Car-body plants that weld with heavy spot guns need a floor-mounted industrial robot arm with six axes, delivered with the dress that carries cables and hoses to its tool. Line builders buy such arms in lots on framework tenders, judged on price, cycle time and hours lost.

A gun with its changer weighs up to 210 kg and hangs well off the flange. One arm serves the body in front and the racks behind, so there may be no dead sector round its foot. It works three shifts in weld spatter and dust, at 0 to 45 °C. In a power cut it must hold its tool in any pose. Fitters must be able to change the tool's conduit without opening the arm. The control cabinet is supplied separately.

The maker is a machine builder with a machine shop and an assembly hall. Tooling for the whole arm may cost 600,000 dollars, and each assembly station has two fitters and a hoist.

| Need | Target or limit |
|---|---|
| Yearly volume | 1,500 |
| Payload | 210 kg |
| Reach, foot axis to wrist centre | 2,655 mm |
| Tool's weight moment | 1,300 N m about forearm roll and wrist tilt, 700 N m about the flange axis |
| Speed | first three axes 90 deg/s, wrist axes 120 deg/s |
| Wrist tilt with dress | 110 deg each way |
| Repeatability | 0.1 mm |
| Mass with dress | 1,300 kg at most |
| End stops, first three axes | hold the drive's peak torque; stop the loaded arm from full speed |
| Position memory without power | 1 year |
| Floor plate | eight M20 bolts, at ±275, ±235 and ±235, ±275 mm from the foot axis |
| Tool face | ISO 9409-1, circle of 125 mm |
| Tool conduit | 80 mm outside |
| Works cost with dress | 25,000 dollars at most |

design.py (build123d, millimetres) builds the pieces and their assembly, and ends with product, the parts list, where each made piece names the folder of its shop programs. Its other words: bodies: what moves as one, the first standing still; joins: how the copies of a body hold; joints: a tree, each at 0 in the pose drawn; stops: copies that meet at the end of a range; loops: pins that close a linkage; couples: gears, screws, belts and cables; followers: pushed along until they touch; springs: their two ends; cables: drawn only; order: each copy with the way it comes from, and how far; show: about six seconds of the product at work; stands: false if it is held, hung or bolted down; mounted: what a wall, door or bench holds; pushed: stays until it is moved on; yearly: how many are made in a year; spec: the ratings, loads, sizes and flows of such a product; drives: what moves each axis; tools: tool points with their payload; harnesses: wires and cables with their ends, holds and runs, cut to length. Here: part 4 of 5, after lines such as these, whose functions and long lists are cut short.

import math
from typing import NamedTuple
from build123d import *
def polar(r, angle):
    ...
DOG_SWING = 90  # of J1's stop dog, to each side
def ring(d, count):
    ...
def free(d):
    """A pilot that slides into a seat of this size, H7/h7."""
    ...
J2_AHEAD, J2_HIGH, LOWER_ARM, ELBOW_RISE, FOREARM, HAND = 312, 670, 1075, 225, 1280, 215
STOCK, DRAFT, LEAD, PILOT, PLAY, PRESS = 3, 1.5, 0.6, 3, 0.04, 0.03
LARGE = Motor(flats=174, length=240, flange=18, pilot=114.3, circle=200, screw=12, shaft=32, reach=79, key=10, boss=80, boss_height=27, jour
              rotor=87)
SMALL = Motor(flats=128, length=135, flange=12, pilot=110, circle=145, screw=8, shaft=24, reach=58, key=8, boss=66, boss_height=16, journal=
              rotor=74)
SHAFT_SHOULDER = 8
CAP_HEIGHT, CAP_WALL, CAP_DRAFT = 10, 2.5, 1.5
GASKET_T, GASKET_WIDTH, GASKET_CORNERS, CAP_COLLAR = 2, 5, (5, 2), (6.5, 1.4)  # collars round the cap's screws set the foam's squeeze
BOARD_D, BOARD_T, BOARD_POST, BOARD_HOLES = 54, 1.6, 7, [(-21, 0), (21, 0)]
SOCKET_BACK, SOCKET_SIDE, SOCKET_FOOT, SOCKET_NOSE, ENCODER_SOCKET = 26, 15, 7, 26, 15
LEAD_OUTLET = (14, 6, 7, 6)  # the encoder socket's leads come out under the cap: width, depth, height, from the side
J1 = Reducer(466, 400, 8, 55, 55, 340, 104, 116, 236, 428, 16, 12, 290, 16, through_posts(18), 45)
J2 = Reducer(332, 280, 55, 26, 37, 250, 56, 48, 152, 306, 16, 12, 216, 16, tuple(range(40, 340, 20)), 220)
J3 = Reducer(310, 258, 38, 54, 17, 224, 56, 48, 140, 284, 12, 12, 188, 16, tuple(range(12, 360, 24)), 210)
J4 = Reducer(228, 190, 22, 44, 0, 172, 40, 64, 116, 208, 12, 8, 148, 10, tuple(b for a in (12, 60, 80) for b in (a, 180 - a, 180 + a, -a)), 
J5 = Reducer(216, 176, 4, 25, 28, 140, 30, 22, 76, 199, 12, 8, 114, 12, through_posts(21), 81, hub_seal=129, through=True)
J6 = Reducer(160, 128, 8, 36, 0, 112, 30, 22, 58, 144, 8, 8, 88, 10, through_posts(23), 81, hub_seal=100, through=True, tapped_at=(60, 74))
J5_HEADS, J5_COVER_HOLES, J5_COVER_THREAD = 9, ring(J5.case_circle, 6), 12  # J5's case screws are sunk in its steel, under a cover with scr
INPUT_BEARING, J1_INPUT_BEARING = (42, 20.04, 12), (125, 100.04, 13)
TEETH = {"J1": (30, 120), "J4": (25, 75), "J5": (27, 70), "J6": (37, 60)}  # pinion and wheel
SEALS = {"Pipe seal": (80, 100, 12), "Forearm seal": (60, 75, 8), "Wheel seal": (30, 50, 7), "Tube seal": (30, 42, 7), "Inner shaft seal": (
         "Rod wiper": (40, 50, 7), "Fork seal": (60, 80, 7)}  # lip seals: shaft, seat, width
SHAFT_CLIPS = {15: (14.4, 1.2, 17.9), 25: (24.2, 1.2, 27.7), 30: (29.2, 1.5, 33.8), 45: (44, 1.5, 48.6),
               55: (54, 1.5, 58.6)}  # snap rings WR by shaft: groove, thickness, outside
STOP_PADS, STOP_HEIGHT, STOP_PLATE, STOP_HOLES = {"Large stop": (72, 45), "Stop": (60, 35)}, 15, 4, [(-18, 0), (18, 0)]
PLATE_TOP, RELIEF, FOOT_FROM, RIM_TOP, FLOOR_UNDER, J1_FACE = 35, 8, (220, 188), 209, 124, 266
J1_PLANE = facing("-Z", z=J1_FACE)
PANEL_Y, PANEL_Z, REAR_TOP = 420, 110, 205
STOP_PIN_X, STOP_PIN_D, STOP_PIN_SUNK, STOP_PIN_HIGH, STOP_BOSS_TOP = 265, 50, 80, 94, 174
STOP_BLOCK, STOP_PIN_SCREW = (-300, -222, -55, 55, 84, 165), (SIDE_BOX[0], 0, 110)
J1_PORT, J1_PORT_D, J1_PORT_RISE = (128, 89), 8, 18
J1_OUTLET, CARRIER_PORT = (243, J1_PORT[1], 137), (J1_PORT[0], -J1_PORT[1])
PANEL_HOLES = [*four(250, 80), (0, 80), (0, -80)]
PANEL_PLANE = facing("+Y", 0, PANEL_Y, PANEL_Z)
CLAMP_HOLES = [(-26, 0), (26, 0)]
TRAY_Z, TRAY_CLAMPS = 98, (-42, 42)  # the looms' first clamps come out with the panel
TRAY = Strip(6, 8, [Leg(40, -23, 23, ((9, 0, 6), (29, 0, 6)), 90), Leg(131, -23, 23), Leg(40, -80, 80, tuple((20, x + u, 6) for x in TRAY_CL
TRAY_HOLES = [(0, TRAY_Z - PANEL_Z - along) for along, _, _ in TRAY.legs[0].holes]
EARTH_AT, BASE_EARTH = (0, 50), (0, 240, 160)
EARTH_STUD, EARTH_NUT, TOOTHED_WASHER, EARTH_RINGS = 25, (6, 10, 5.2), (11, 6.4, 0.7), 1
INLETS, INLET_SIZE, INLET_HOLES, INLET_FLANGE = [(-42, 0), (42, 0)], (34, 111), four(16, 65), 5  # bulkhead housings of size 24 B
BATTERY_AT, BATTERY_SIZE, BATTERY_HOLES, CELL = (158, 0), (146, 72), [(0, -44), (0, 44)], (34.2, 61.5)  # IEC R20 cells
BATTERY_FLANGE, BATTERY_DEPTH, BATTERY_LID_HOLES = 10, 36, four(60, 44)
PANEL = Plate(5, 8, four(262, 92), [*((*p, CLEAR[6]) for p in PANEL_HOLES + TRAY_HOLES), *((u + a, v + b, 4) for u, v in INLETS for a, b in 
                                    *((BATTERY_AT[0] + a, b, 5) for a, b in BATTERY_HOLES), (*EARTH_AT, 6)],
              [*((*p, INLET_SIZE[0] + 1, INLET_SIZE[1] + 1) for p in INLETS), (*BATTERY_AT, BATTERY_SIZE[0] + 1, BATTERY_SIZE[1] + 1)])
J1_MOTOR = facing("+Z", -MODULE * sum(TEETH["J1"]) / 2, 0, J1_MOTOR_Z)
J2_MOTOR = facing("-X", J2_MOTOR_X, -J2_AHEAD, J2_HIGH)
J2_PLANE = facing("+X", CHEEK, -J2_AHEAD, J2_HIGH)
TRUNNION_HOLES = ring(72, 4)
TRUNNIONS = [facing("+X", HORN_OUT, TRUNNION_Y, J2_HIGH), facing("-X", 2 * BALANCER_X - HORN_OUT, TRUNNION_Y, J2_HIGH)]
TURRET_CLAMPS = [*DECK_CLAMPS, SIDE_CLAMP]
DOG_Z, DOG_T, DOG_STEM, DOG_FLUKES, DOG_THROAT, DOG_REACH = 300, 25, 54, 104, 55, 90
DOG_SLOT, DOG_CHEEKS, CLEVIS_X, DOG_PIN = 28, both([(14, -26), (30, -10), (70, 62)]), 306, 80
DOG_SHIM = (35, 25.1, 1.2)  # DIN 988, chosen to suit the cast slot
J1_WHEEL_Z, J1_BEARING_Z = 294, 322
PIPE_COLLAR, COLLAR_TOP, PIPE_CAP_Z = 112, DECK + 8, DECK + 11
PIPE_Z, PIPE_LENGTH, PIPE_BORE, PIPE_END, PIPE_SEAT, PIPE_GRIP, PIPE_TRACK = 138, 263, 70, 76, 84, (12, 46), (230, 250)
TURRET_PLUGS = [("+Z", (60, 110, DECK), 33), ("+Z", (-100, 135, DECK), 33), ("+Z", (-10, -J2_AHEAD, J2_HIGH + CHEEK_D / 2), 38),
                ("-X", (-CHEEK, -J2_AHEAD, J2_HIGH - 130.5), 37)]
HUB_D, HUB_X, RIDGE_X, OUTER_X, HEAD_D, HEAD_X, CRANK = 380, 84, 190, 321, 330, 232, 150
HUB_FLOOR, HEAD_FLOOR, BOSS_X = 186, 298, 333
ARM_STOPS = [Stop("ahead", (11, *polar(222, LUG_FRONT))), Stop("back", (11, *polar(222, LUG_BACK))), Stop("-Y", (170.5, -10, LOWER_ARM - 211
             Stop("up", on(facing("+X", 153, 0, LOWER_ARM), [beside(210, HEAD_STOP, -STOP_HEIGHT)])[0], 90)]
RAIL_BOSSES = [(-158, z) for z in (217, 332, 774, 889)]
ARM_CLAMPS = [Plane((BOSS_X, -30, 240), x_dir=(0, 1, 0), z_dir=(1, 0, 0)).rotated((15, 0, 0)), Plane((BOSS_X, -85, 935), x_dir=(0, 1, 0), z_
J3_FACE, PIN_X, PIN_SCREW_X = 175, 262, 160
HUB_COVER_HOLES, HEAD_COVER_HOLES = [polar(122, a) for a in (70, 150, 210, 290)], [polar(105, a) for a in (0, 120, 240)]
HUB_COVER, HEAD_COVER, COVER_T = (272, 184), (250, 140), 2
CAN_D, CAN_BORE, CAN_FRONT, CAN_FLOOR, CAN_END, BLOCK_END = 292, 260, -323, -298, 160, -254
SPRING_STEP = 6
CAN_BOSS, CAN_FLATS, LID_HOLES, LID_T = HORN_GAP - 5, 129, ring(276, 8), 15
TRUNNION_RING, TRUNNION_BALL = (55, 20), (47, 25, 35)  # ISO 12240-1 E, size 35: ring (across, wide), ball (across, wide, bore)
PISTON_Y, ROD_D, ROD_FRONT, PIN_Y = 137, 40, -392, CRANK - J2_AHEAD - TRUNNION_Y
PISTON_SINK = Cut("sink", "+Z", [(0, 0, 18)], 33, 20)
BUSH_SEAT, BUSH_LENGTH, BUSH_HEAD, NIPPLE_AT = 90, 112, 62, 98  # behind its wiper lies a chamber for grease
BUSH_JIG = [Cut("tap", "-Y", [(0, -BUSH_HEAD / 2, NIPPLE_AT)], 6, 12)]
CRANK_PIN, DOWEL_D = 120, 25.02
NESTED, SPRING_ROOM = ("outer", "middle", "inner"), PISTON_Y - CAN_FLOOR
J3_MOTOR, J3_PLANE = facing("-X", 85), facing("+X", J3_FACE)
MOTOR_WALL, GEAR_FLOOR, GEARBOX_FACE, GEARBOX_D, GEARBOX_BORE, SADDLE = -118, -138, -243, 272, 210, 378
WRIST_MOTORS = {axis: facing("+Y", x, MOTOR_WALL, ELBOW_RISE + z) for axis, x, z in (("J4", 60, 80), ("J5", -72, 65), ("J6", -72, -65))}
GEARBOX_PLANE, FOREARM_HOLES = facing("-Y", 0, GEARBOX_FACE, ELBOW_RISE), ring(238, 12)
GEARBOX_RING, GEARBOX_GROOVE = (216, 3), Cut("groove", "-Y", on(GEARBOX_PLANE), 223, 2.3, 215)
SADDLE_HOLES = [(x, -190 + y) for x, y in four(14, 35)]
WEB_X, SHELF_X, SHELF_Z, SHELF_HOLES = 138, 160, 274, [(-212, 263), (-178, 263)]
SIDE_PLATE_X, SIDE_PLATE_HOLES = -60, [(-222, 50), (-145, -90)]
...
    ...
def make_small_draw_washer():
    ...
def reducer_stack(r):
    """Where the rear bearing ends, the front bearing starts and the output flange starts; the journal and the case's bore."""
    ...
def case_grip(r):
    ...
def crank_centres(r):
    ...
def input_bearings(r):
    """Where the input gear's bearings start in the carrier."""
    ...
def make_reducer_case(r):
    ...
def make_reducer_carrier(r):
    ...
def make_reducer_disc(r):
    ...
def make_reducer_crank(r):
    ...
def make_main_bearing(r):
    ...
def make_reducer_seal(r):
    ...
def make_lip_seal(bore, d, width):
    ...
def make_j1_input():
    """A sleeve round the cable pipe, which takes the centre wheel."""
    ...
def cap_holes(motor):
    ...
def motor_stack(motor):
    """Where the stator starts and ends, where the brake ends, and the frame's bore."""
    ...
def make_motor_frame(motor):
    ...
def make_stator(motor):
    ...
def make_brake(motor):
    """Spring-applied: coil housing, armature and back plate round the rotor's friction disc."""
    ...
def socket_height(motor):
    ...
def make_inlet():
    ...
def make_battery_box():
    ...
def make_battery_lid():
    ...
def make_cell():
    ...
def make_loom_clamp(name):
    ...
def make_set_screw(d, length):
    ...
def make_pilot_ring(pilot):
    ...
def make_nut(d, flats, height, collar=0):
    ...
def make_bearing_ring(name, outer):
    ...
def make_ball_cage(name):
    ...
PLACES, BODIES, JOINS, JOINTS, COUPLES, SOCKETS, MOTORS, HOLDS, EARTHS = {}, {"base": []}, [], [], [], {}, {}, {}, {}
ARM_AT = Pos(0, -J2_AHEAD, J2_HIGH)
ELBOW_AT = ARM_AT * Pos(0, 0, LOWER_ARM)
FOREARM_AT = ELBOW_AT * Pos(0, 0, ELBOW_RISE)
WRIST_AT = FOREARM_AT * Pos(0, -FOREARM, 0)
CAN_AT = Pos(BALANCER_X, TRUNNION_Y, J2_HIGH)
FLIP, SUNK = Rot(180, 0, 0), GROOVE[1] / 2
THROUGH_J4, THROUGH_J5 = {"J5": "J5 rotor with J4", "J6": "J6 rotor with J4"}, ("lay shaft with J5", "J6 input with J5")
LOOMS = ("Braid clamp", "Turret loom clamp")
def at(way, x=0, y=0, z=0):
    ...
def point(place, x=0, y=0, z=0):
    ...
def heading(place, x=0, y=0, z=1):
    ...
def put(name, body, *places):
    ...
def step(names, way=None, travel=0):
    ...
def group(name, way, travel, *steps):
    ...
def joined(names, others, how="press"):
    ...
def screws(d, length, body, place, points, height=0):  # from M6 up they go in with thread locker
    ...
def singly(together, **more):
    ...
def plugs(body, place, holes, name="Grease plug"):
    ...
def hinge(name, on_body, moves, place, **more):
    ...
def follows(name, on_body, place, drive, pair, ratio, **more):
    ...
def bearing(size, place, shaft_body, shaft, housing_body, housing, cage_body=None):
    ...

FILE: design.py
def meshed(place, teeth, other, other_teeth):
    """The place turned about its axis until its teeth lie in the other gear's gaps."""
    a, b = Plane(other), Plane(place)
    contact = (a.origin + b.origin) / 2 + (a.z_dir + b.z_dir) * (abs(a.z_dir.dot(b.z_dir)) < 0.5)
    angle_a, angle_b = (math.degrees(math.atan2(v.Y, v.X)) for v in (a.to_local_coords(contact), b.to_local_coords(contact)))
    sense = math.copysign(1, a.z_dir.cross(contact - a.origin).dot(b.z_dir.cross(contact - b.origin)))
    return place * Rot(0, 0, (angle_b - (sense * angle_a * other_teeth + 180) / teeth) % (360 / teeth))


def key(shaft, end, body, place, names):
    size, middle = SHAFTS[shaft][3][end]
    return step(joined(put(size, body, place * Pos(SHAFTS[shaft][0] / 2, 0, middle)), names), heading(place, 1, 0, 0), 6)


def shaft_clip(axis, k, place):
    d, (face, side) = SHAFTS[axis][0], SHAFTS[axis][4][k]
    return put(f"Snap ring {d}", f"{axis} shaft", place * Pos(0, 0, face - SHAFT_CLIPS[d][1] * (side < 0)))


def seal(name, body, place, housing):
    """Its open side, which faces the grease, lies at that place."""
    return joined(put(name, body, place), housing)


def reducer(axis, r, place, case_body, hub_body, cage_body=None):
    rear, front = reducer_stack(r)[:2]
    return [
        *put(f"{axis} reducer case", case_body, place),
        *put(f"{axis} carrier", hub_body, place),
        *put(f"{axis} cycloid disc", hub_body, place * Pos(0, 0, rear), place * Pos(0, 0, (rear + front) / 2 + 0.5)),
        *put(f"{axis} crank", hub_body, *(place * Pos(*p) for p in crank_centres(r))),
        *put(f"{axis} main bearing", case_body, place * Pos(0, 0, -r.spigot), place * Pos(0, 0, front)),
        *put(f"{axis} lip seal", case_body, place * Pos(0, 0, r.flange + r.nose - 6)),
        *put(f"{axis} O-ring", case_body, *(place * Pos(0, 0, z) for z in (SUNK, r.flange - SUNK)[:1 + (r is J5)])),
        *(put(f"{axis} hub O-ring", hub_body, place * Pos(0, 0, r.top - SUNK)) if r.hub_seal else []),
        *(put("J1 port O-ring", hub_body, place * Pos(*CARRIER_PORT, r.top - SUNK)) if r is J1 else []),
        *(name for z in input_bearings(r) for name in put(f"{axis} input bearing", cage_body or hub_body, place * Pos(0, 0, z))),
    ]


def case_screws(r, length, body, place):
    return screws(r.case_screw, length, body, place, r.case_holes, case_grip(r))


def servo(axis, motor, place, body, rotor_place, side, swivel, *gear_steps):
    """A motor with its gear, encoder board and cap, built aside and bolted on. Its sockets stand on that side, swivelled from the flange."""
    size, out = "Large" if motor is LARGE else "Small", heading(place)
    front, _, rear, _ = motor_stack(motor)
    back, sockets = place * Pos(0, 0, motor.length), place * Rot(0, 0, side) * Pos(motor.flats / 2, 0, motor.length - SOCKET_BACK) * Rot(0, 90, 0) * Rot(0, 0, swivel)
    frame, cap = put(f"{size} motor frame", body, place), back * Pos(0, 0, CAP_COLLAR[1])
    unit = [*frame, *put(f"{size} stator", body, place), *put(f"{size} brake", body, place), *put(f"{size} motor O-ring", body, place * Pos(0, 0, SUNK)),
            *put(f"{size} motor bearing", THROUGH_J4.get(axis, body), place * Pos(0, 0, front - 14), place * Pos(0, 0, rear))]
    rotor = put(f"{size} rotor", f"{axis} rotor", rotor_place)
    for name, aside in (("power", -SOCKET_SIDE), ("encoder", motor.socket / 2 + 2)):
        aside *= -1 if swivel < 0 else 1
        unit += put(f"{size} {name} socket", body, sockets * Pos(0, aside))
        SOCKETS[axis, name] = {"on": unit[-1], "at": point(sockets, SOCKET_NOSE, aside, socket_height(motor)), "out": heading(sockets, 1, 0, 0)}
    board = put("Encoder board", body, back * Pos(0, 0, BOARD_POST + BOARD_T) * Rot(0, 180, 0))
    MOTORS[axis] = {"by": [unit[1], *rotor], "board": board[0]}
    SOCKETS[axis, "leads"] = {"on": frame[0], "at": point(back, 0, motor.flats / 2 - LEAD_OUTLET[1] - LEAD_OUTLET[3], 4.5), "out": heading(back, 0, -1, 0),
                              "row": heading(back, 1, 0, 0)}
    return [
        *group(f"{axis} motor", out, 150, step(unit + rotor), *gear_steps, step(board, out, 20), screws(3, 6, body, back, BOARD_HOLES, BOARD_POST + BOARD_T),
               step(put(f"{size} gasket", body, back), out, 20), step(put(f"{size} cap", body, cap), out, 40), screws(4, 16, body, cap, cap_holes(motor), CAP_HEIGHT)),
        *singly(screws(motor.screw, 35 if motor is LARGE else 25, body, place, ring(motor.circle, 4), motor.flange), travel=motor.length + 50),
    ]


def geared_servo(axis, motor, place, body, wheel_place, drive, side, swivel):
    name, rotor = f"{axis} pinion", meshed(place * FLIP, TEETH[axis][0], wheel_place, TEETH[axis][1])
    seat, washer = rotor * Pos(0, 0, SHAFT_SHOULDER), "Large draw washer" if motor is LARGE else "Small draw washer"
    pair, ratio = [f"{name}-1", f"{axis} wheel-1"], -TEETH[axis][1] / TEETH[axis][0]
    if axis in THROUGH_J4:
        follows(THROUGH_J4[axis], body, rotor, "J4", pair, ratio)
    follows(f"{axis} rotor", THROUGH_J4.get(axis, body), rotor if axis == "J4" else place, drive, pair, ratio)
    pinion = put(name, f"{axis} rotor", seat)
    steps = servo(axis, motor, place, body, rotor, side, swivel, step(pinion, heading(seat), motor.reach),
                  step(put(washer, f"{axis} rotor", seat * Pos(0, 0, draw_seat(motor))), heading(seat), 65),
                  {**screws(8, 25, f"{axis} rotor", seat, [(0, 0)], draw_seat(motor) + DRAW_WASHER_T), "travel": 85})
    joined(pinion, MOTORS[axis]["by"][1:])
    return steps


def coaxial_servo(axis, r, place, body, side, swivel):
    rotor = place * FLIP
    follows(f"{axis} rotor", body, rotor if r is J2 else place, axis, [f"{axis} input gear-1", f"{axis} crank-1"], ratio=r.ratio, unit=True)
    return servo(axis, LARGE, place, body, rotor, side, swivel, step(put(f"{axis} input gear", f"{axis} rotor", rotor), heading(rotor), LARGE.reach),
                 screws(8, 20, f"{axis} rotor", rotor, [(0, 0)], LARGE.reach + 6))


def stop_pads(size, body, place, stops):
    for seat in (place * stop.place for stop in stops):
        plate = put(f"{size} plate", body, seat)
        yield step(plate + joined(put(f"{size} pad", body, seat), plate, "glue"), heading(seat), 10)
        yield step(put("Stop screw", body, *(seat * Pos(*p, STOP_PLATE) for p in STOP_HOLES)), heading(seat), 30)


def earth_stud(name, place, sunk):
    """A stud, so deep in bare thread; a nut holds a toothed washer on the metal, and a lock nut the ring terminals on that nut."""
    out, seat = heading(place), TOOTHED_WASHER[2] + EARTH_NUT[2]
    stud, nut = put("Earth stud", "base", place * Pos(0, 0, EARTH_STUD - sunk)), put("Earth nut", "base", place * Pos(0, 0, TOOTHED_WASHER[2]))
    EARTHS[name] = {"on": nut[0], "by": "ring M6", "at": point(place, z=seat), "row": out}
    return [step(stud, out, 20), step(put("Toothed washer", "base", place), out, 25), step(nut, out, 25),
            step(put("Lock nut M6", "base", place * Pos(0, 0, seat + EARTH_RINGS)), out, 25)]


def loom_clamp(name, body, place, length=55):
    names = put(name, body, place)
    HOLDS[names[0]] = {"by": names[0], "at": point(place, z=LOOM_CLAMP[2] / 2), "along": heading(place, 0, 1, 0)}
    return [step(names, heading(place), 12), screws(6, length, body, place, CLAMP_HOLES, LOOM_GRIP)]


def base_axis():
    j1, wheel_at, panel = J1_PLANE.location, Pos(0, 0, J1_WHEEL_Z), PANEL_PLANE.location
    box, dog, tray = panel * Pos(*BATTERY_AT, PANEL.t), at("+X", STOP_PIN_X - DOG_T / 2, 0, DOG_Z), Plane((0, PANEL_Y, TRAY_Z), x_dir=(0, 0, -1), z_dir=(0, -1, 0)).location
    base, turret, sleeve = put("Base", "base", Location()), put("Turret", "turret", Location()), put("J1 input gear", "J1 input", j1)
    hinge("J1", "base", "turret", Pos(0, 0, J1_FACE), range=[-185, 185])
    follows("J1 input", "turret", wheel_at, "J1", [*sleeve, "J1 crank-1"], ratio=-J1.ratio, unit=True)
    hinge("stop dog", "turret", "stop dog", dog, range=[-DOG_SWING, DOG_SWING])
    # Turret and base are joined upside down on a turning stand, where the M16 screws are reached through the base's open floor
    return [
        step(base),
        step(put("Stop pin", "base", Pos(-STOP_PIN_X, 0, STOP_BOSS_TOP)), "+Z", 120),
        step(put("Stop pin screw", "base", at("-X", -STOP_PIN_X - free(STOP_PIN_D) / 2 - 16, *STOP_PIN_SCREW[1:])), "-X", 20),
        step(put("Drain plug", "base", at("+X", *J1_OUTLET)), "+X", 15),
        *earth_stud("base earth", at("+Y", *BASE_EARTH), 8),
        *group("turret", "+Z", 80,
               step(turret),
               step(put("Stop dog", "stop dog", dog), "-Z", 70),
               step(put("Dog shim", "turret", *(at("+X", STOP_PIN_X + x, 0, DOG_Z) for x in (-DOG_SLOT / 2, DOG_SLOT / 2 - DOG_SHIM[2]))), "-Z", 50),
               step(joined(put("Dog pin", "turret", at("+X", CLEVIS_X, 0, DOG_Z)), turret), "+X", DOG_PIN + 5),
               *group("centre gear", "-Z", 80, step(sleeve), step(joined(put("J1 wheel", "J1 input", wheel_at), sleeve), "+Z", 45),
                      step(bearing("6820", Pos(0, 0, J1_BEARING_Z), "J1 input", sleeve, "turret", [], "J1 input"), "+Z", 20)),
               step(reducer("J1", J1, j1, "turret", "base"), "-Z", 50),
               case_screws(J1, 60, "turret", j1),
               step(joined(put("Cable pipe", "base", Pos(0, 0, PIPE_Z)), ["J1 carrier-1"]), "-Z", 260),
               step(seal("Pipe seal", "turret", Pos(0, 0, COLLAR_TOP - SEALS["Pipe seal"][2]), turret), "+Z", 65),
               step(joined(put("Pipe cap", "base", Pos(0, 0, PIPE_CAP_Z)), ["Cable pipe-1"]), "+Z", 55),
               *(step(joined(put("Pipe grommet", "base", at(way, z=z)), ["Cable pipe-1"]), way, 20) for way, z in (("-Z", PIPE_Z), ("+Z", PIPE_Z + PIPE_LENGTH)))),
        screws(16, 50, "base", j1, J1.hub_holes, J1_FACE - FLOOR_UNDER - 2),
        *plugs("turret", Location(), TURRET_PLUGS),
        *(s for name, plane in zip(("Arm loom clamp", *LOOMS), TURRET_CLAMPS) for s in loom_clamp(name, "turret", plane.location)),
        *group("panel", "+Y", 200,
               step(put("Connector panel", "base", panel)),
               *earth_stud("panel earth", panel * Pos(*EARTH_AT) * FLIP, PANEL.t),
               step(put("Loom tray", "base", tray), "-Y", 20),
               screws(6, 12, "base", panel, TRAY_HOLES, PANEL.t),
               *(s for name, x in zip(LOOMS, TRAY_CLAMPS) for s in loom_clamp(name, "base", tray * leg_planes(TRAY)[2].location * Pos(20, x, TRAY.t) * Rot(0, 0, 90), 50))),
        screws(6, 16, "base", panel, PANEL_HOLES, PANEL.t),
        step(put("Inlet socket", "base", *(panel * Pos(*p, PANEL.t) for p in INLETS)), "+Y", 30),
        screws(4, 10, "base", panel, [(u + a, v + b) for u, v in INLETS for a, b in INLET_HOLES], PANEL.t + INLET_FLANGE),
        step(put("Battery box", "base", box), "+Y", 45),
        screws(5, 8, "base", box, BATTERY_HOLES, 3),
        *(step(put("Cell", "base", box * at("+Y", (k - 1.5) * (CELL[0] + 0.3), -CELL[1] / 2, BATTERY_FLANGE - 0.4 - CELL[0] / 2)), "+Y", 40) for k in range(4)),
        step(put("Battery lid", "base", box * Pos(0, 0, BATTERY_FLANGE)), "+Y", 10),
        screws(4, 10, "base", box, BATTERY_LID_HOLES, BATTERY_FLANGE + 3),
        *geared_servo("J1", LARGE, J1_MOTOR.location, "turret", wheel_at, "J1 input", 180, 30),
    ]


def shoulder():
    j2, floor = J2_PLANE.location, ARM_AT * at("+X", HUB_FLOOR)
    hinge("J2", "turret", "lower arm", j2, range=[-60, 76])
    return [
        step(reducer("J2", J2, j2, "turret", "lower arm"), "+X", 90),
        case_screws(J2, 35, "turret", j2),
        step(put("Lower arm", "lower arm", ARM_AT), "+X", 50),
        *stop_pads("Large stop", "lower arm", ARM_AT, ARM_STOPS[:2]),
        *stop_pads("Stop", "lower arm", ARM_AT, ARM_STOPS[2:]),
        screws(16, 70, "lower arm", floor, J2.hub_holes, -17),
        step(put("Hub cover", "lower arm", floor), "+X", 20),
        screws(4, 10, "lower arm", floor, HUB_COVER_HOLES, COVER_T),
        *(s for plane in ARM_CLAMPS for s in loom_clamp("Arm loom clamp", "lower arm", ARM_AT * plane.location)),
        *coaxial_servo("J2", J2, J2_MOTOR.location, "turret", 180, 90),
    ]


def balancer():
    lid, piston, eye = CAN_AT * at("+Y", y=CAN_END), CAN_AT * at("+Y", y=PISTON_Y), CAN_AT * Pos(0, PIN_Y, 0)
    can, floor = put("Balancer can", "can", CAN_AT), CAN_AT * at("+Y", y=CAN_FLOOR)
    bush, trunnions = CAN_AT * at("-Y", y=CAN_FRONT + BUSH_SEAT), [CAN_AT * at(way) * Pos(0, 0, CAN_BOSS - TRUNNION_RING[1] / 2) for way in ("+X", "-X")]
    hinge("trunnion", "turret", "can", CAN_AT * at("+X"), range=[-16, 16])
    JOINTS.append({"name": "pull rod", "type": "slide", "on": "can", "moves": "rod", "at": point(floor), "axis": [0, -1, 0], "range": [0, 133]})
    return [
        *group("balancer", "+Y", 500,
               step(can),
               *(step(joined(put("Trunnion bearing", "can", seat), can) + put("Trunnion ball", "turret", seat), heading(seat), 30) for seat in trunnions),
               step(joined(put("Rod bush", "can", bush), can), "-Y", 95),
               step(seal("Rod wiper", "can", bush * Pos(0, 0, BUSH_LENGTH) * FLIP, ["Rod bush-1"]), "-Y", 10),
               step(put("Grease nipple", "can", bush * at("-Y", *BUSH_JIG[0].at[0])), "-Z", 10),
               *(step(put(f"{name.title()} spring", "can", floor * Pos(0, 0, k * SPRING_STEP)), "+Y", 560)
                 for k, name in enumerate(NESTED)),  # a press holds them down until the lid is on
               *group("piston", "+Y", 560, step(put("Pull rod", "rod", CAN_AT * at("+Y", y=ROD_FRONT))), step(put("Piston", "rod", piston), "+Y", 20),
                      screws(20, 50, "rod", piston, [(0, 0)], PISTON_SINK.at[0][2] - PISTON_SINK.depth)),
               *group("rod end", "-Y", 42, step(put("Rod end", "rod", eye) + put("Rod end ball", "lower arm", eye * at("+X"))),
                      step(put("Jam nut", "rod", CAN_AT * at("-Y", y=ROD_FRONT)), "+Y", 55)),
               step(put("Balancer lid", "can", lid), "+Y", 20),
               screws(6, 30, "can", lid, LID_HOLES, LID_T)),
        *(s for plane in TRUNNIONS for s in (step(put("Trunnion pin", "turret", plane.location), heading(plane.location), 70),
            screws(8, 20, "turret", plane.location, TRUNNION_HOLES, 5))),
        step(joined(put("Crank pin", "lower arm", ARM_AT * at("+X", PIN_X, CRANK)), ["Lower arm-1"]), "+X", 130),
        step(put("Crank pin screw", "lower arm", ARM_AT * at("+Y", PIN_SCREW_X, CRANK + DOWEL_D / 2 + 25)), "+Y", 45),
        step(put("Lid plug", "can", lid * Pos(0, 0, LID_T)), "+Y", 15),
    ]

def elbow():
    j3, floor = ELBOW_AT * J3_PLANE.location, ELBOW_AT * at("+X", HEAD_FLOOR)
    shelf, side = ELBOW_AT * Plane((SHELF_X, 0, SHELF_Z), x_dir=(0, 0, -1), z_dir=(1, 0, 0)).location, ELBOW_AT * at("-X", SIDE_PLATE_X)
    hinge("J3", "lower arm", "elbow", j3 * FLIP, range=[-79, 140])
    return [
        *group("elbow", "-X", 40, step(put("Elbow housing", "elbow", ELBOW_AT)), step(reducer("J3", J3, j3, "elbow", "lower arm"), "+X", 60),
               case_screws(J3, 65, "elbow", j3), *plugs("elbow", ELBOW_AT, ELBOW_PLUGS), step(put("Outlet plug", "elbow", ELBOW_AT * Pos(*GEARBOX_OUTLET)), "+Z", 15)),
        screws(16, 55, "lower arm", floor, J3.hub_holes, -17),
        step(put("Head cover", "lower arm", floor), "+X", 30),
        screws(4, 10, "lower arm", floor, HEAD_COVER_HOLES, COVER_T),
        *coaxial_servo("J3", J3, ELBOW_AT * J3_MOTOR.location, "elbow", 180, -90),
        step(put("Loom shelf", "elbow", shelf), "+X", 30),
        screws(6, 16, "elbow", shelf, [hole[:2] for hole in SHELF.legs[0].holes], SHELF.t),
        *loom_clamp("Arm loom clamp", "elbow", shelf * leg_planes(SHELF)[1].location * Pos(*SHELF_CLAMP_AT) * Rot(0, 0, 90) * FLIP, 50),
        *(s for name, plane in zip(("Arm loom clamp", "Braid clamp"), ELBOW_CLAMPS) for s in loom_clamp(name, "elbow", ELBOW_AT * plane.location)),
        step(put("Side plate", "elbow", side), "-X", 20),
        screws(6, 16, "elbow", side, [hole[:2] for hole in SIDE_PLATE.holes], SIDE_PLATE.t),
    ]


def forearm():
    along = lambda y: FOREARM_AT * at("-Y", y=y)
    j4, casting = along(J4_FACE), put("Forearm", "elbow", FOREARM_AT)
    shaft = {axis: put(f"{axis} shaft", f"{axis} shaft", along(y)) for axis, y in SHAFT_FROM.items()}
    wheel = {axis: joined(put(f"{axis} wheel", f"{axis} shaft", along(y)), shaft[axis]) for axis, y in WHEEL_FROM.items()}
    keyed = lambda axis, end: key(axis, end, f"{axis} shaft", along(SHAFT_FROM[axis]), shaft[axis])
    clip = lambda axis, k: shaft_clip(axis, k, along(SHAFT_FROM[axis]))
    steady = lambda seat: along(SHAFT_FROM["J5"]) * at(seat.way, *seat.at[0]) * Pos(0, 0, -STEADY_DEPTH)
    sun_at = FRONT_BEARING - BEARINGS["6009-2RS"][2]
    sun = joined(put("J4 input gear", "J4 shaft", along(sun_at)), shaft["J4"])
    hinge("J4", "elbow", "wrist", j4, range=[-360, 360])
    follows("J4 shaft", "elbow", j4, "J4", [*sun, "J4 crank-1"], ratio=J4.ratio, unit=True)
    # Lip seals part the three grease baths (gearbox, J4 reducer, wrist) from each other and from the dry tube. The front keys go in last, when the seals have passed
    return [
        step(put("Gearbox O-ring", "elbow", along(GEARBOX_FACE + GEARBOX_GROOVE.depth / 2)), "-Y", 10),
        *group("forearm", "-Y", 130,
               step(casting),
               *group("outer shaft", "+Y", 800, step(shaft["J4"]), step(clip("J4", 0), "+Y", 55), step(clip("J4", 1), "-Y", 45),
                      step(bearing("6009-2RS", along(REAR_BEARING), "J4 shaft", shaft["J4"], "elbow", casting), "+Y", 55), keyed("J4", 0)),
               step(bearing("6009-2RS", along(FRONT_BEARING), "J4 shaft", shaft["J4"], "elbow", casting), "-Y", 80),
               keyed("J4", 1),
               step(seal("Forearm seal", "elbow", along(REAR_FACE), casting), "+Y", 40),
               step(seal("Forearm seal", "elbow", along(FRONT_WALL + 2) * FLIP, casting), "-Y", 60),
               step(sun, "-Y", 60),
               step(seal("Tube seal", "J4 shaft", along(sun_at - J4_INPUT_LENGTH) * FLIP, sun), "-Y", 35),
               step(wheel["J4"], "+Y", 40),
               step(seal("Wheel seal", "J4 shaft", along(WHEEL_FROM["J4"] - 16), wheel["J4"]), "+Y", 25),
               *group("middle shaft", "+Y", 1030, step(shaft["J5"]), step(clip("J5", 1), "+Y", 50),
                      *(step(joined(put("Steady bush", "J5 shaft", place), shaft["J5"]), heading(place), STEADY_DEPTH + 5) for place in map(steady, STEADY_SEATS)),
                      step(bearing("6006", along(WHEEL_FROM["J4"]), "J5 shaft", shaft["J5"], "J4 shaft", wheel["J4"]), "+Y", 45)),
               keyed("J5", 0), step(wheel["J5"], "+Y", 35), step(clip("J5", 0), "+Y", 8),
               step(shaft["J6"], "+Y", 1110),
               step(seal("Inner shaft seal", "J5 shaft", along(SHAFT_FROM["J5"]), shaft["J5"]), "+Y", 40),
               step(clip("J6", 1), "+Y", 40), keyed("J6", 0), step(wheel["J6"], "+Y", 40)),
        *singly(step(put("Flange washer", "elbow", *(along(FLANGE_BACK) * Pos(*p) for p in FOREARM_HOLES)), "-Y", 40)),
        *singly(screws(10, 45, "elbow", along(FLANGE_BACK), FOREARM_HOLES, WASHERS[10][2])),
        step(bearing("6002", along(J6_BEARING), "J6 shaft", shaft["J6"], "elbow", ["Elbow housing-1"]), "+Y", 25),
        step(clip("J6", 0), "+Y", 15),
        step(put("Small circlip", "elbow", along(J6_BEARING) * FLIP), "+Y", 15),
        step(seal("End cap", "elbow", along(MOTOR_WALL - END_CAP[1]) * FLIP, ["Elbow housing-1"]), "+Y", 10),
        *plugs("elbow", FOREARM_AT, FOREARM_PLUGS),
        step(reducer("J4", J4, j4, "elbow", "wrist"), "-Y", 270),
        case_screws(J4, 50, "elbow", j4),
        step(seal("Tube seal", "wrist", j4 * Pos(0, 0, J4.top - SEALS["Tube seal"][2]), ["J4 carrier-1"]), "-Y", 190),
        keyed("J5", 1), keyed("J6", 1),
    ]


def cross_shaft(name, body, place, housing, cage_body=None):
    """A mitre gear and a spur wheel on a short shaft, which runs in a sleeve. The sleeve on J5's axis also carries the fork's second leg."""
    along = lambda x: place * Pos(0, 0, x)
    sleeve, shaft = joined(put("Bearing sleeve", body, along(SLEEVE_X)), housing), put("Cross shaft", name, along(CROSS_FROM))
    fork = [step(bearing("6911", along(FORK_BEARING), body, sleeve, "hand", [], body), "+X", 20),
            step(put("Snap ring 55", body, along(FORK_CLIP)), "+X", 8)] if body == "wrist" else []
    unit = group(name, "+X", 90,
                 step(sleeve), *fork, step(put("Shim", body, along(SLEEVE_FACE)), "-X", 30),
                 step(bearing("30202", along(CONE_X), name, shaft, body, sleeve, cage_body), "-X", 20),
                 *group(f"{name} with its mitre gear", "-X", 70, step(shaft), key("cross", 0, name, along(CROSS_FROM), shaft),
                        step(joined(put("Small mitre gear", name, place), shaft), "+X", 90)),
                 step(put("Cross spacer", name, along(CONE_X + TAPERS["30202"][3])), "+X", 55),
                 step(bearing("30202", along(CONES_END) * FLIP, name, shaft, body, sleeve, cage_body), "+X", 35),
                 key("cross", 1, name, along(CROSS_FROM), shaft),
                 step(joined(put("Wrist wheel", name, along(WHEEL_END) * FLIP), shaft), "+X", 20),
                 step(put("End washer", name, along(WHEEL_END)), "+X", 5),
                 step(put("End screw", name, along(WHEEL_END + END_WASHER[1])), "+X", 20))
    return [*unit, step(put("Set screw", body, Pos(*point(place, z=SLEEVE_SCREW_X)) * at("-Z", z=-SLEEVE[2][0] - 8)), "-Z", 12)]


def wrist():
    j5, j6, rearward = WRIST_AT * J5_PLANE.location, WRIST_AT * J6_PLANE.location, WRIST_AT * at("-Y") * FLIP
    behind = lambda y: rearward * Pos(0, 0, y)
    small, large, spur = MITRES["small"][1], MITRES["drive"][1], GEARS["Wrist wheel"][0]
    driven, cross = meshed(WRIST_AT * at("-X"), large, rearward, large), meshed(WRIST_AT * at("+X"), small, rearward, small)
    lay = meshed(WRIST_AT * at("+X", y=-LAY), spur, cross, spur)
    last = meshed(WRIST_AT * at("-Y", y=-LAY), small, lay, small)
    body, housing = put("Wrist body", "wrist", WRIST_AT), put("Tilt housing", "hand", WRIST_AT)
    drive, inner = put("J5 drive mitre gear", "J5 shaft", rearward), put("J6 drive mitre gear", "J6 shaft", rearward)
    j5_input, j6_input = put("J5 input gear", "J5 input", driven * Pos(0, 0, -J5_PLANE.origin.X) * FLIP), put("J6 input gear", "J6 input",
        last * Pos(0, 0, -J6_PLANE.origin.Y - LAY))
    # Like any tool, the dress bounds J5 in the controller: to 95 degrees while J6 turns the conduit's holder within 45 of the forearm, else to 119
    hinge("J5", "wrist", "hand", WRIST_AT * at("-X"), range=[-125, 125])
    hinge("J6", "hand", "flange", j6, range=[-360, 360])
    follows("J5 input", "hand", driven, "J5", [*j5_input, "J5 crank-1"], ratio=-J5.ratio - 1, unit=True)
    follows("J5 shaft", "wrist", rearward, "J5 input", [*drive, "J5 driven mitre gear-1"], -J5.ratio / (J5.ratio + 1))  # 1 : 1, less the turn of the hand that carries the input
    follows(THROUGH_J5[0], "hand", lay, "J5", ["Wrist wheel-2", "Wrist wheel-1"], -1)
    follows(THROUGH_J5[1], "hand", last, THROUGH_J5[0], ["Small mitre gear-3", "Small mitre gear-2"], -1)
    follows("J6 input", THROUGH_J5[1], last, "J6", [*j6_input, "J6 crank-1"], ratio=J6.ratio, unit=True)
    follows("lay shaft", THROUGH_J5[0], lay, "J6 input", ["Small mitre gear-2", "Small mitre gear-3"], -1)
    follows("cross shaft", "wrist", cross, "lay shaft", ["Wrist wheel-1", "Wrist wheel-2"], -1)
    follows("J6 shaft", "wrist", rearward, "cross shaft", [*inner, "Small mitre gear-1"], -1)
    return [
        *group("wrist body", "-Y", 200,
               step(body),
               *group("J5 pinion shaft", "+Y", 190,
                      step(drive),
                      step(bearing("32909", behind(MITRE_SEAT + TAPERS["32909"][2]) * FLIP, "J5 shaft", drive, "wrist", body), "+Y", 95),
                      step(put("Mitre spacer", "J5 shaft", behind(MITRE_REAR) * FLIP), "+Y", 80),
                      step(bearing("32009", behind(MITRE_REAR), "J5 shaft", drive, "wrist", [], "J5 shaft"), "+Y", 30),
                      step(put("Snap ring 45", "J5 shaft", behind(MITRE_CLIP)), "+Y", 8),
                      step(bearing("6805", behind(TAIL_AT), "J6 shaft", inner, "J5 shaft", drive), "-Y", 55),
                      *(step(joined(put("Needle bush", "J5 shaft", behind(y)), drive), "-Y", 50) for y in reversed(NEEDLES_AT)),
                      step(inner, "-Y", 55),
                      step(put("Snap ring 25", "J6 shaft", behind(TAIL_CLIP)), "+Y", 65)),
               step(put("Mitre shim", "wrist", behind(MITRE_CLIP)), "+Y", 80),
               step(put("Circlip", "wrist", behind(MITRE_CLIP + MITRE_SHIM[2])), "+Y", 80)),
        *singly(screws(10, 30, "wrist", WRIST_AT * at("-Y", y=NECK[-1][1]), J4.hub_holes)),
        step(housing, "-Y", 200),
        *group("J5 reducer", "-X", 90, step(reducer("J5", J5, j5, "hand", "wrist", "wrist") + j5_input),
               step(joined(put("J5 driven mitre gear", "J5 input", driven), j5_input), "+X", 35)),
        screws(J5.hub_screw, 65, "wrist", j5 * FLIP, J5.hub_holes, J5.spigot - J5.hub_screw),  # these and J6's go in with thread sealant
        screws(J5.case_screw, 30, "hand", j5 * FLIP, J5.case_holes, -J5_HEADS),
        step(put("J5 cover", "hand", j5 * FLIP), "-X", 25),
        screws(5, 20, "hand", j5 * FLIP, J5_COVER_HOLES, 12),
        step(seal("Fork seal", "hand", WRIST_AT * at("-X", FORK_SEAL + SEALS["Fork seal"][2]), housing), "+X", 45),
        *cross_shaft("cross shaft", "wrist", cross, body),
        *cross_shaft("lay shaft", "hand", lay, housing, THROUGH_J5[0]),
        step(put("Gear cover", "hand", WRIST_AT * at("+X", GEAR_CASE_X)), "+X", 15),  # on liquid gasket
        screws(5, 20, "hand", WRIST_AT * at("+X", GEAR_CASE_X), GEAR_COVER_HOLES, 12),
        *group("J6 reducer", "-Y", 60,
               step(reducer("J6", J6, j6, "hand", "flange", THROUGH_J5[1]) + j6_input),
               *group("last mitre gear", "+Y", 25, step(joined(put("Small mitre gear", "J6 input", last), j6_input)),  # the shaft's front end stands on the anvil
                      step(bearing("6005", last * Pos(0, 0, 24), "J6 input", ["Small mitre gear-3"], "hand", [], THROUGH_J5[1]), "-Y", 20)),
               step(put("Tool flange", "flange", j6 * Pos(0, 0, J6.top - PILOT)), "-Y", 10),
               screws(J6.hub_screw, 50, "flange", j6 * FLIP, J6.hub_holes, J6.spigot - J6.hub_screw)),
        *singly(screws(8, 30, "hand", j6 * FLIP, J6.case_holes, J6_GRIP), travel=50),
        *(s for on_body, place, holes in (("wrist", WRIST_AT, WRIST_PLUGS), ("hand", WRIST_AT, TILT_PLUGS), ("hand", j5 * FLIP, J5_COVER_PLUGS)) for s in plugs(on_body,
            place, holes, "Wrist grease plug")),
        *(s for axis, side, swivel in (("J6", 0, -5), ("J5", 0, -55), ("J4", 90, -90))
          for s in geared_servo(axis, SMALL, ELBOW_AT * WRIST_MOTORS[axis].location, "elbow", PLACES[f"{axis} wheel"][0], f"{axis} shaft", side, swivel)),
    ]


def holder(body, foot, sleeve=True):
    """A ring holder on its plate, and the sleeve in which it grips the conduit."""
    names, centre = put("Ring holder", body, foot), foot * Pos(0, 0, HOLDER[3]) * Rot(-90, 0, 0)
    return [step(names, heading(foot), 20), *([step(joined(put("Conduit sleeve", body, centre), names, "snap"), heading(centre), 50)] if sleeve else [])]


def rail():
    legs = [leg.location for leg in leg_planes(RAIL)]
    main = Plane((RAIL_X, RAIL_Y, RAIL_FROM), x_dir=(0, 0, 1), z_dir=(1, 0, 0)).location
    place, bosses = main * legs[1].inverse(), ARM_AT * at("+X", BOSS_X)
    feet = [place * legs[k] * Pos(RAIL.legs[k].holes[0][0], 0, RAIL.t) * Rot(0, 0, -90) for k in (0, 2)]
    return [
        step(put("Standoff", "lower arm", *(Plane((BOSS_X, RAIL_BOSSES[0][0] - J2_AHEAD + 13, z), x_dir=(0, -1, 0),
            z_dir=(1, 0, 0)).location for z in STANDOFF_ZS)), "+X", 20),
        screws(10, 25, "lower arm", bosses, RAIL_BOSSES, STANDOFF.t),
        *group("rail", "+X", 30, step(put("Rail", "lower arm", place)),
               *(s for k, foot in enumerate(feet) for s in (*holder("lower arm", foot, k), screws(8, 20, "lower arm", foot * FLIP, FOOT_HOLES, RAIL.t)))),
        screws(8, 16, "lower arm", at("+X", RAIL_X), [(y, z) for y in RAIL_HOLE_YS for z in STANDOFF_ZS], RAIL.t),
    ]


def retractor():
    frames = [at("-Y", 0, RETRACTOR_FRONT + FRAME_T, RETRACTOR_Z), at("+Y", 0, RETRACTOR_REAR - FRAME_T, RETRACTOR_Z)]
    collar, bed, saddle = at("-Y", 0, COLLAR_Y + COLLAR_LENGTH / 2, RETRACTOR_Z), Pos(0, 0, BED_Z), Pos(0, BRACKET_Y, BED_Z - BRACKET_HIGH)
    hood, foot = Pos(-HOOD.legs[1].length / 2, 0, RETRACTOR_Z + FRAME_HALF), Pos(*GUIDE_AT, BED_Z + SWIVEL.t) * Rot(0, 0, GUIDE_TURN)
    ends, lugs = put("End frame", "elbow", *frames), [(-COLLAR_SCREW, 0), (COLLAR_SCREW, 0)]
    halves = [(put("Collar half", "collar", place), place, way) for place, way in ((collar, "+X"), (collar * Rot(0, 180, 0), "-X"))]
    bushes = [step(joined(put("Collar bush", "collar", mouth * FLIP), half), heading(mouth), COLLAR_BUSH[2] + 5)
              for half, place, _ in halves for mouth in (place * at(seat.way, *seat.at[0]) for seat in COLLAR_SEATS)]
    washered = lambda length, holes: [step(put("Washer", "elbow", *(bed * Pos(*p, BED.t) for p in holes)), "+Z", 5),
                                      screws(8, length, "elbow", bed, holes, BED.t + WASHERS[8][2])]
    JOINTS.append({"name": "retractor", "type": "slide", "on": "elbow", "moves": "collar", "at": point(collar), "axis": [0, -1, 0], "range": [0, STROKE]})
    return [
        step(put("Retractor bracket", "elbow", *(saddle * Rot(0, 0, a) * Pos(2, 0, 0) for a in (0, 180))), "+Z", 20),
        screws(8, 20, "elbow", ELBOW_AT * Pos(0, 0, SADDLE), SADDLE_HOLES, BRACKET.t),
        *group("bed", "+Z", 20,
               step(put("Retractor bed", "elbow", bed)),
               step(put("Buffer post", "elbow", bed * Pos(0, POST_Y, BED.t) * Rot(0, 0, 90)), "+Z", 10),
               screws(6, 12, "elbow", bed, POST_HOLES, BED.t + BUFFER_POST.t),
               step(put("Buffer", "elbow", at("+Y", 0, POST_FACE, RETRACTOR_Z + BUFFERS[0][1])), "+Y", 10),
               step(put("Side arm", "elbow", bed * Pos(0, 0, -SIDE_ARM.t)), "-Z", 10),
               *washered(16, SIDE_ARM_HOLES),
               step(put("Swivel plate", "elbow", bed), "+Z", 10),
               screws(8, 20, "elbow", bed, SWIVEL_SCREWS, SWIVEL.t),
               step(put("Lock nut M8", "elbow", *(bed * Pos(*p) * FLIP for p in SWIVEL_SCREWS)), "-Z", 18),
               step(put("Guide ring", "elbow", foot), "+Z", 10),
               screws(8, 25, "elbow", foot * FLIP, FOOT_HOLES, SWIVEL.t + SIDE_ARM.t),
               screws(8, 25, "elbow", bed, [SLOT_SCREW], SWIVEL.t),
               step(put("Lock nut M8", "elbow", bed * Pos(*SLOT_SCREW, -SIDE_ARM.t) * FLIP), "-Z", 15)),
        *washered(25, BRACKET_HOLES),
        step(put("Lock nut M8", "elbow", *(bed * Pos(*p, -BRACKET.t) * FLIP for p in BRACKET_HOLES)), "-Z", 15),
        *group("retractor", "+Z", 40,
               step(ends[:1]),
               step(joined(put("Outlet sleeve", "elbow", frames[0]), ends[:1], "snap"), "+Y", 80),
               step(put("Guide rod", "elbow", *(frames[0] * Pos(*p, GUIDE_DEPTH) * FLIP for p in RODS)), "+Y", 20),
               step(put("Return spring", "elbow", frames[0] * FLIP), "+Y", 660),
               *group("collar", "+Y", 140,
                      step(put("Conduit grip", "collar", collar)),
                      *(step(half, way, 60) for half, _, way in halves),
                      screws(5, 30, "collar", collar * at("+X", 10), lugs),
                      step(put("Lock nut M5", "collar", *(collar * at("-X", -10) * Pos(*p) for p in lugs)), "-X", 12),
                      *bushes),
               *group("rear frame", "+Y", 20, step(ends[1:]), step(put("Buffer", "elbow", *(frames[1] * Pos(*p) * FLIP for p in BUFFERS)), "-Y", 10)),
               step(joined(put("Inlet funnel", "elbow", frames[1]), ends[1:], "snap"), "+Y", 55)),
        screws(8, 20, "elbow", bed * FLIP, [(x, -y) for x in (-20, 20) for y in FRAME_YS]),
        step(put("Retractor hood", "elbow", hood * leg_planes(HOOD)[1].location.inverse()), "+Z", 30),
        screws(6, 12, "elbow", hood, [hole[:2] for hole in HOOD.legs[1].holes], HOOD.t),
    ]


def flange_clamp():
    place = WRIST_AT * at("-Y", y=CLAMP_T - HAND) * Rot(0, 0, -STEM_LEAN)
    stem_at = place * Pos(0, 0, CLAMP_T / 2) * Rot(-90, 0, 0)
    plate = stem_at * Plane((-STEM_FOOT, 0, STEM_CLAMP_AT), x_dir=(0, 0, -1), z_dir=(-1, 0, 0)).location
    foot = plate * Pos(0, 0, HOLDER_PLATE.t)
    upper, lower = (joined(put(name, "flange", place), ["Tool flange-1"], "clamp") for name in ("Upper clamp", "Lower clamp"))
    stem = joined(put("Stem", "flange", stem_at * Pos(0, 0, STEM_FROM)), upper, "weld")  # four MIG seams, along both sides of the slot on each face
    return [
        *group("stem", heading(stem_at), 90, step(upper), step(stem, heading(stem_at), 10)),
        step(lower, heading(stem_at * FLIP), 90),
        screws(8, 35, "flange", stem_at, [(-CLAMP_SCREW, 0), (CLAMP_SCREW, 0)], UPPER_CLAMP[1][1]),
        step(joined(put("Stem clamp", "flange", stem_at * Pos(0, 0, STEM_CLAMP_AT)), stem, "clamp"), heading(stem_at), 120),
        screws(8, 25, "flange", stem_at * at("-Y", 0, -PINCH_HALF, STEM_CLAMP_AT), PINCH_SCREWS),
        step(joined(put("Stem plug", "flange", stem_at * Pos(0, 0, STEM_FROM + STEM_LENGTH)), stem), heading(stem_at), 15),
        *group("wrist holder", heading(plate), 20, step(put("Holder plate", "flange", plate)), *holder("flange", foot),
               screws(8, 20, "flange", plate * FLIP, FOOT_HOLES)),
        screws(8, 16, "flange", foot, STEM_FOOT_HOLES),
    ]


def wear_rings():
    places = [("elbow", Plane(spot, x_dir=Vector(way).cross(Vector(0, 0, 1)).cross(Vector(way)), z_dir=way).location) for spot, way in WEAR_RINGS]
    for body, place in [*places, ("flange", Pos(0, END_RING, 0) * PLACES["Conduit sleeve"][1])]:
        yield step(put("Wear ring", body, place), heading(place), 40)


ORDER = [*base_axis(), *shoulder(), *balancer(), *elbow(), *forearm(), *wrist(), *rail(), *retractor(), *flange_clamp(), *wear_rings()]
ARM_SLEEVE, WRIST_SLEEVE = PLACES["Conduit sleeve"]
FORWARD = [0, -1, 0]
CONDUIT = [
    ["lower arm", point(ARM_SLEEVE, z=-25), heading(ARM_SLEEVE)],
    ["lower arm", point(ARM_SLEEVE, z=25), heading(ARM_SLEEVE)],
    *(["elbow", spot, way] for spot, way in CONDUIT_RISE),
    ["elbow", [*GUIDE_AT, RETRACTOR_Z], [*polar(1, 90 + GUIDE_TURN), 0]],
    ["elbow", WEAR_RINGS[3][0], [-v for v in WEAR_RINGS[3][1]]],
    *(["elbow", spot, way] for spot, way in CONDUIT_LOOP),
    ["elbow", [0, RETRACTOR_REAR + 40, RETRACTOR_Z], FORWARD],
    ["collar", [0, COLLAR_Y, RETRACTOR_Z], FORWARD],
    ["elbow", [0, RETRACTOR_FRONT - 40, RETRACTOR_Z], FORWARD],
    *(["elbow", spot, way] for spot, way in WEAR_RINGS[:3]),
    ["flange", point(Pos(0, END_RING, 0) * WRIST_SLEEVE), FORWARD],
    ["flange", point(Pos(0, -42, 0) * WRIST_SLEEVE), FORWARD],
]


# ---------------------------------------------------------------- wiring
# The cabinet, which is left out, feeds the two sockets in the base. Its rails, each on pins of their own for each axis:
#   U V W  the six-axis amplifier, 400 V; it is fused, and its stop circuit cuts them. J1 to J3: 20 A (30 N m) on 4 mm2, and 60 A for a second;
#          J4 to J6: 8 A (9 N m) on 1.5 mm2, and 20 A for a second. With the full payload in the worst pose, J2 and J3 each take 19.5 A
#   PE     a core to each motor earths its link; the base and its panel each have a stud and a wire of their own
#   BK     the amplifier's brake outputs, 90 V DC, 0.5 A each, in the motor's plug; without power the springs brake
#   +5V    the amplifier's encoder inputs, 0.1 A each, with the RS-485 pair A and B
#   VBAT   four D cells in the base behind a 0.5 A fuse, 6 V, 0.06 mA in all: the encoders keep their count while the cabinet is off

# Each motor has a screened 600 V torsion cable with its brake pair inside, and each encoder one of three twisted pairs. Their PUR jackets bear weld spatter
# and run unbroken into the plugs' glands, which earth the screens all round. They lie loose in their sleeves, and take up J1's 185 degrees on over a metre
MOTOR_CORES = [("U", "brown"), ("V", "black"), ("PE", "green-yellow"), ("BK+", "red"), ("BK-", "white"), ("W", "grey")]
ENCODER_CORES = [("+5V", "red"), ("GND", "black"), ("A", "green"), ("B", "yellow"), ("VBAT", "orange"), ("GND", "blue")]

def loom(name, inlet, axes, holds, runs):
    """From a socket in the base: the motor's and the encoder's cable to each of these axes, and the battery's wires."""
    panel, outlet = PANEL_PLANE.location, (BATTERY_AT[0] - 45, BATTERY_AT[1] + 12 - 30 * inlet)
    ends = {"inlet": {"on": "Connector panel-1", "drawn": f"Inlet socket-{inlet + 1}", "by": "heavy-duty 48", "amps": 70,
                      "at": point(panel, INLETS[inlet][0], -20, PANEL.t - 16), "out": FORWARD, "fitted_in_place": True, "keyed": "coding pins"},
            "battery": {"on": "Battery box-1", "by": "lead", "at": point(panel, *outlet, PANEL.t - BATTERY_DEPTH), "out": FORWARD, "row": [1, 0, 0], "pitch": 2}}
    cables, wires = [], []
    if "J1" in axes:
        for pin, stud in enumerate(EARTHS, 47):
            ends[stud] = {**EARTHS[stud], "out": [0, 0, -1] if "panel" in stud else [1, 0, 0]}
            wires.append(["PE", f"inlet.{pin}", f"{stud}.1", "6 mm2 flex green-yellow"])
    for k, axis in enumerate(axes):
        size, d, amps, plug = (4, 11.5, 20, "M40 6") if axis < "J4" else (1.5, 8, 8, "M23 6")
        ends[f"{axis} motor"] = {**SOCKETS[axis, "power"], "by": plug, "keyed": "coded insert"}
        ends[f"{axis} encoder"] = {**SOCKETS[axis, "encoder"], "by": "M12 8", "keyed": "tagged, and cut to reach one motor"}
        power = [[f"{axis} {net}", str(12 * k + pin), str(pin), *((f"{colour} 0.5 mm2", 0.5) if "BK" in net else (colour, amps * (net != "PE")))]
                 for pin, (net, colour) in enumerate(MOTOR_CORES, 1)]
        signal = [[net if pin > 4 else f"{axis} {net}", str(12 * k + 6 + pin), str(pin), colour, 0.1] for pin, (net, colour) in enumerate(ENCODER_CORES, 1)]
        cables += [{"kind": f"4x{size}+2x0.5 ETFE screened robot cable 600 V", "d": d, "from": "inlet", "to": f"{axis} motor", "cores": power},
                   {"kind": "6x0.25 ETFE screened robot cable 600 V", "d": 5.1, "from": "inlet", "to": f"{axis} encoder", "cores": signal}]
        wires += [[net, f"battery.{2 * k + pin}", f"inlet.{12 * k + 10 + pin}", f"AWG24 600 V {colour}", 0.001] for pin, (net, colour) in enumerate(ENCODER_CORES[4:], 1)]
    return {"name": name, "ends": ends, "holds": holds, "runs": runs, "cables": cables, "wires": wires}


def encoder_leads(axis):
    board = MOTORS[axis]["board"]
    return {"name": f"{axis} encoder leads", "after": board,
            "ends": {"socket": {**SOCKETS[axis, "leads"], "by": "lead", "pitch": 1.25}, "board": {"board": board, "ref": "J1"}},
            "runs": [["socket", 50 if axis < "J4" else 25, "board"]],
            "wires": [[net, f"socket.{pin}", f"board.{pin}", f"AWG28 {colour}", 0.1] for pin, (net, colour) in enumerate(ENCODER_CORES, 1)]}


def ducted(*via, colour="grey"):
    return {"via": list(via), "cover": f"{colour} conduit 29"}


def sleeved(*via, colour="grey"):
    return {"via": list(via), "cover": f"{colour} sleeve"}


HARNESSES = [
    loom("Arm loom", 1, ("J3", "J4", "J5", "J6"), {"deck": HOLDS["Braid clamp-1"], "base": HOLDS["Braid clamp-2"], "gearbox": HOLDS["Braid clamp-3"], **{
        hold: HOLDS[f"Arm loom clamp-{k}"] for k, hold in enumerate(("turret", "arm foot", "arm head", "shelf", "apron"), 1)}}, [
        sleeved("battery", 105, "inlet"),
        sleeved("inlet", 155, "base"),
        sleeved("base", 1100, [-36, 110, 70], [-20, 10, 150], [-16, -5, 260], [-10, 0, 390], [15, 60, 480], [70, 160, 505], [170, 215, 480], [262, 165, 435], "deck"),
        sleeved("deck", 80, "turret"),
        ducted("turret", 715, [300, -130, 420], [335, -200, 520], [365, -271, 671], "arm foot"),
        ducted("arm foot", 765, [345, -372, 1020], [285, -386, 1120], [272, -388, 1250], [285, -392, 1390], [345, -396, 1490], "arm head"),
        ducted("arm head", 665, [385, -380, 1720], [435, -440, 1870], [420, -570, 1945], "shelf"),
        ducted("shelf", 360, [165, -612, 1905], [80, -595, 1828], "apron", colour="yellow"),
        sleeved("apron", 203, [-95, -587, 1797], [-148, -568, 1825], "gearbox", colour="yellow"),
        ["gearbox", 125, "J6 motor"],
        ["gearbox", 145, "J6 encoder"],
        ["gearbox", 180, "J5 motor"],
        ["gearbox", 220, "J5 encoder"],
        ["gearbox", 490, [-195, -440, 1935], [-195, -360, 2050], [-140, -335, 2128], "J4 motor"],
        ["gearbox", 530, [-190, -415, 1930], [-186, -320, 2050], [-125, -306, 2128], "J4 encoder"],
        ["gearbox", 455, [-200, -420, 1900], [-200, -320, 1920], [-150, -205, 1905], "J3 motor"],
        ["gearbox", 420, [-190, -480, 1880], [-225, -420, 1885], [-210, -310, 1880], [-160, -235, 1865], "J3 encoder"],
    ]),
    loom("Turret loom", 0, ("J1", "J2"), {"base": HOLDS["Turret loom clamp-2"], "turret": HOLDS["Turret loom clamp-1"]}, [
        sleeved("battery", 205, "inlet"),
        ["inlet", 95, "panel earth"],
        ["inlet", 330, [90, 330, 150], "base earth"],  # long enough to draw the panel out
        sleeved("inlet", 155, "base"),
        sleeved("base", 1165, [36, 110, 70], [22, 35, 100], [16, 5, 170], [15, -10, 280], [8, -15, 400], [-10, 20, 480], [-38, 110, 490], [-85, 190, 450],
                [-155, 228, 420], [-238, 193, 418], "turret"),
        ["turret", 260, [-272, 10, 420], [-267, -55, 485], "J1 motor"],
        ["turret", 360, [-280, -20, 425], [-275, -90, 510], "J1 encoder"],
        ["turret", 410, [-285, -60, 420], [-262, -160, 450], "J2 motor"],
        ["turret", 445, [-298, -60, 425], [-285, -160, 470], "J2 encoder"],
    ]),
    *map(encoder_leads, sorted(MOTORS)),
]


def copies(name, piece):
    return [place * piece for place in PLACES[name]]


if __name__ == "__main__":
    assembly = Compound(children=[
        *copies("Base", make_base()),  # Base
        *copies("Turret", make_turret()),  # Turret
        *copies("J1 input gear", make_j1_input()),  # J1 input gear
        *copies("Arm loom clamp", make_loom_clamp("Arm loom clamp")),  # Arm loom clamp
        *copies("Braid clamp", make_loom_clamp("Braid clamp")),  # Braid clamp
        *copies("Turret loom clamp", make_loom_clamp("Turret loom clamp")),  # Turret loom clamp
        *copies("Pipe seal", make_lip_seal(*SEALS["Pipe seal"])),  # Pipe seal
        *copies("Forearm seal", make_lip_seal(*SEALS["Forearm seal"])),  # Forearm seal
        *copies("Wheel seal", make_lip_seal(*SEALS["Wheel seal"])),  # Wheel seal
        *copies("Tube seal", make_lip_seal(*SEALS["Tube seal"])),  # Tube seal
        *copies("Inner shaft seal", make_lip_seal(*SEALS["Inner shaft seal"])),  # Inner shaft seal
        *copies("Rod wiper", make_lip_seal(*SEALS["Rod wiper"])),  # Rod wiper
        *copies("Bearing 6820 inner", make_bearing_ring("6820", False)),  # Bearing 6820 inner
        *copies("Bearing 6820 balls", make_ball_cage("6820")),  # Bearing 6820 balls
        *copies("Bearing 6820 outer", make_bearing_ring("6820", True)),  # Bearing 6820 outer
        *copies("J1 wheel", make_j1_wheel()),  # J1 wheel
        *copies("J1 reducer case", make_reducer_case(J1)),  # J1 reducer case
        *copies("J1 carrier", make_reducer_carrier(J1)),  # J1 carrier
        *copies("J1 cycloid disc", make_reducer_disc(J1)),  # J1 cycloid disc
        *copies("J1 crank", make_reducer_crank(J1)),  # J1 crank
        *copies("J1 main bearing", make_main_bearing(J1)),  # J1 main bearing
        *copies("J1 lip seal", make_reducer_seal(J1)),  # J1 lip seal
        *copies("J1 O-ring", make_pilot_ring(J1.body)),  # J1 O-ring
        *copies("J1 port O-ring", make_pilot_ring(J1_PORT_D)),  # J1 port O-ring
        *copies("J1 input bearing", tube(*J1_INPUT_BEARING)),  # J1 input bearing
        *copies("Cable pipe", make_cable_pipe()),  # Cable pipe
        *copies("Pipe cap", make_pipe_cap()),  # Pipe cap
        *copies("Pipe grommet", make_pipe_grommet()),  # Pipe grommet
        *copies("Drain plug", make_set_screw(16, 12)),  # Drain plug
        *copies("Grease plug", make_set_screw(10, 10)),  # Grease plug
        *copies("Connector panel", make_connector_panel()),  # Connector panel
        *copies("Loom tray", make_loom_tray()),  # Loom tray
        *copies("Earth stud", make_set_screw(6, EARTH_STUD)),  # Earth stud
        *copies("Toothed washer", tube(*TOOTHED_WASHER)),  # Toothed washer
        *copies("Earth nut", make_nut(*EARTH_NUT)),  # Earth nut
        *copies("Lock nut M6", make_nut(*EARTH_NUT, 7)),  # Lock nut M6
        *copies("Inlet socket", make_inlet()),  # Inlet socket
        *copies("Battery box", make_battery_box()),  # Battery box
        *copies("Cell", make_cell()),  # Cell
        *copies("Battery lid", make_battery_lid()),  # Battery lid
        *copies("J1 pinion", make_j1_pinion()),  # J1 pinion
        *copies("Large draw washer", make_large_draw_washer()),  # Large draw washer
        *copies("Small draw washer", make_small_draw_washer()),  # Small draw washer
        *copies("Set screw", make_set_screw(6, 8)),  # Set screw
        *copies("Large motor frame", make_motor_frame(LARGE)),  # Large motor frame
        *copies("Large stator", make_stator(LARGE)),  # Large stator
        *copies("Large brake", make_brake(LARGE)),  # Large brake
        *copies("Large motor O-ring", make_pilot_ring(LARGE.pilot)),  # Large motor O-ring
        *copies("Large motor bearing", tube(LARGE.bearing, LARGE.journal + 0.05, 14)),  # Large motor bearing
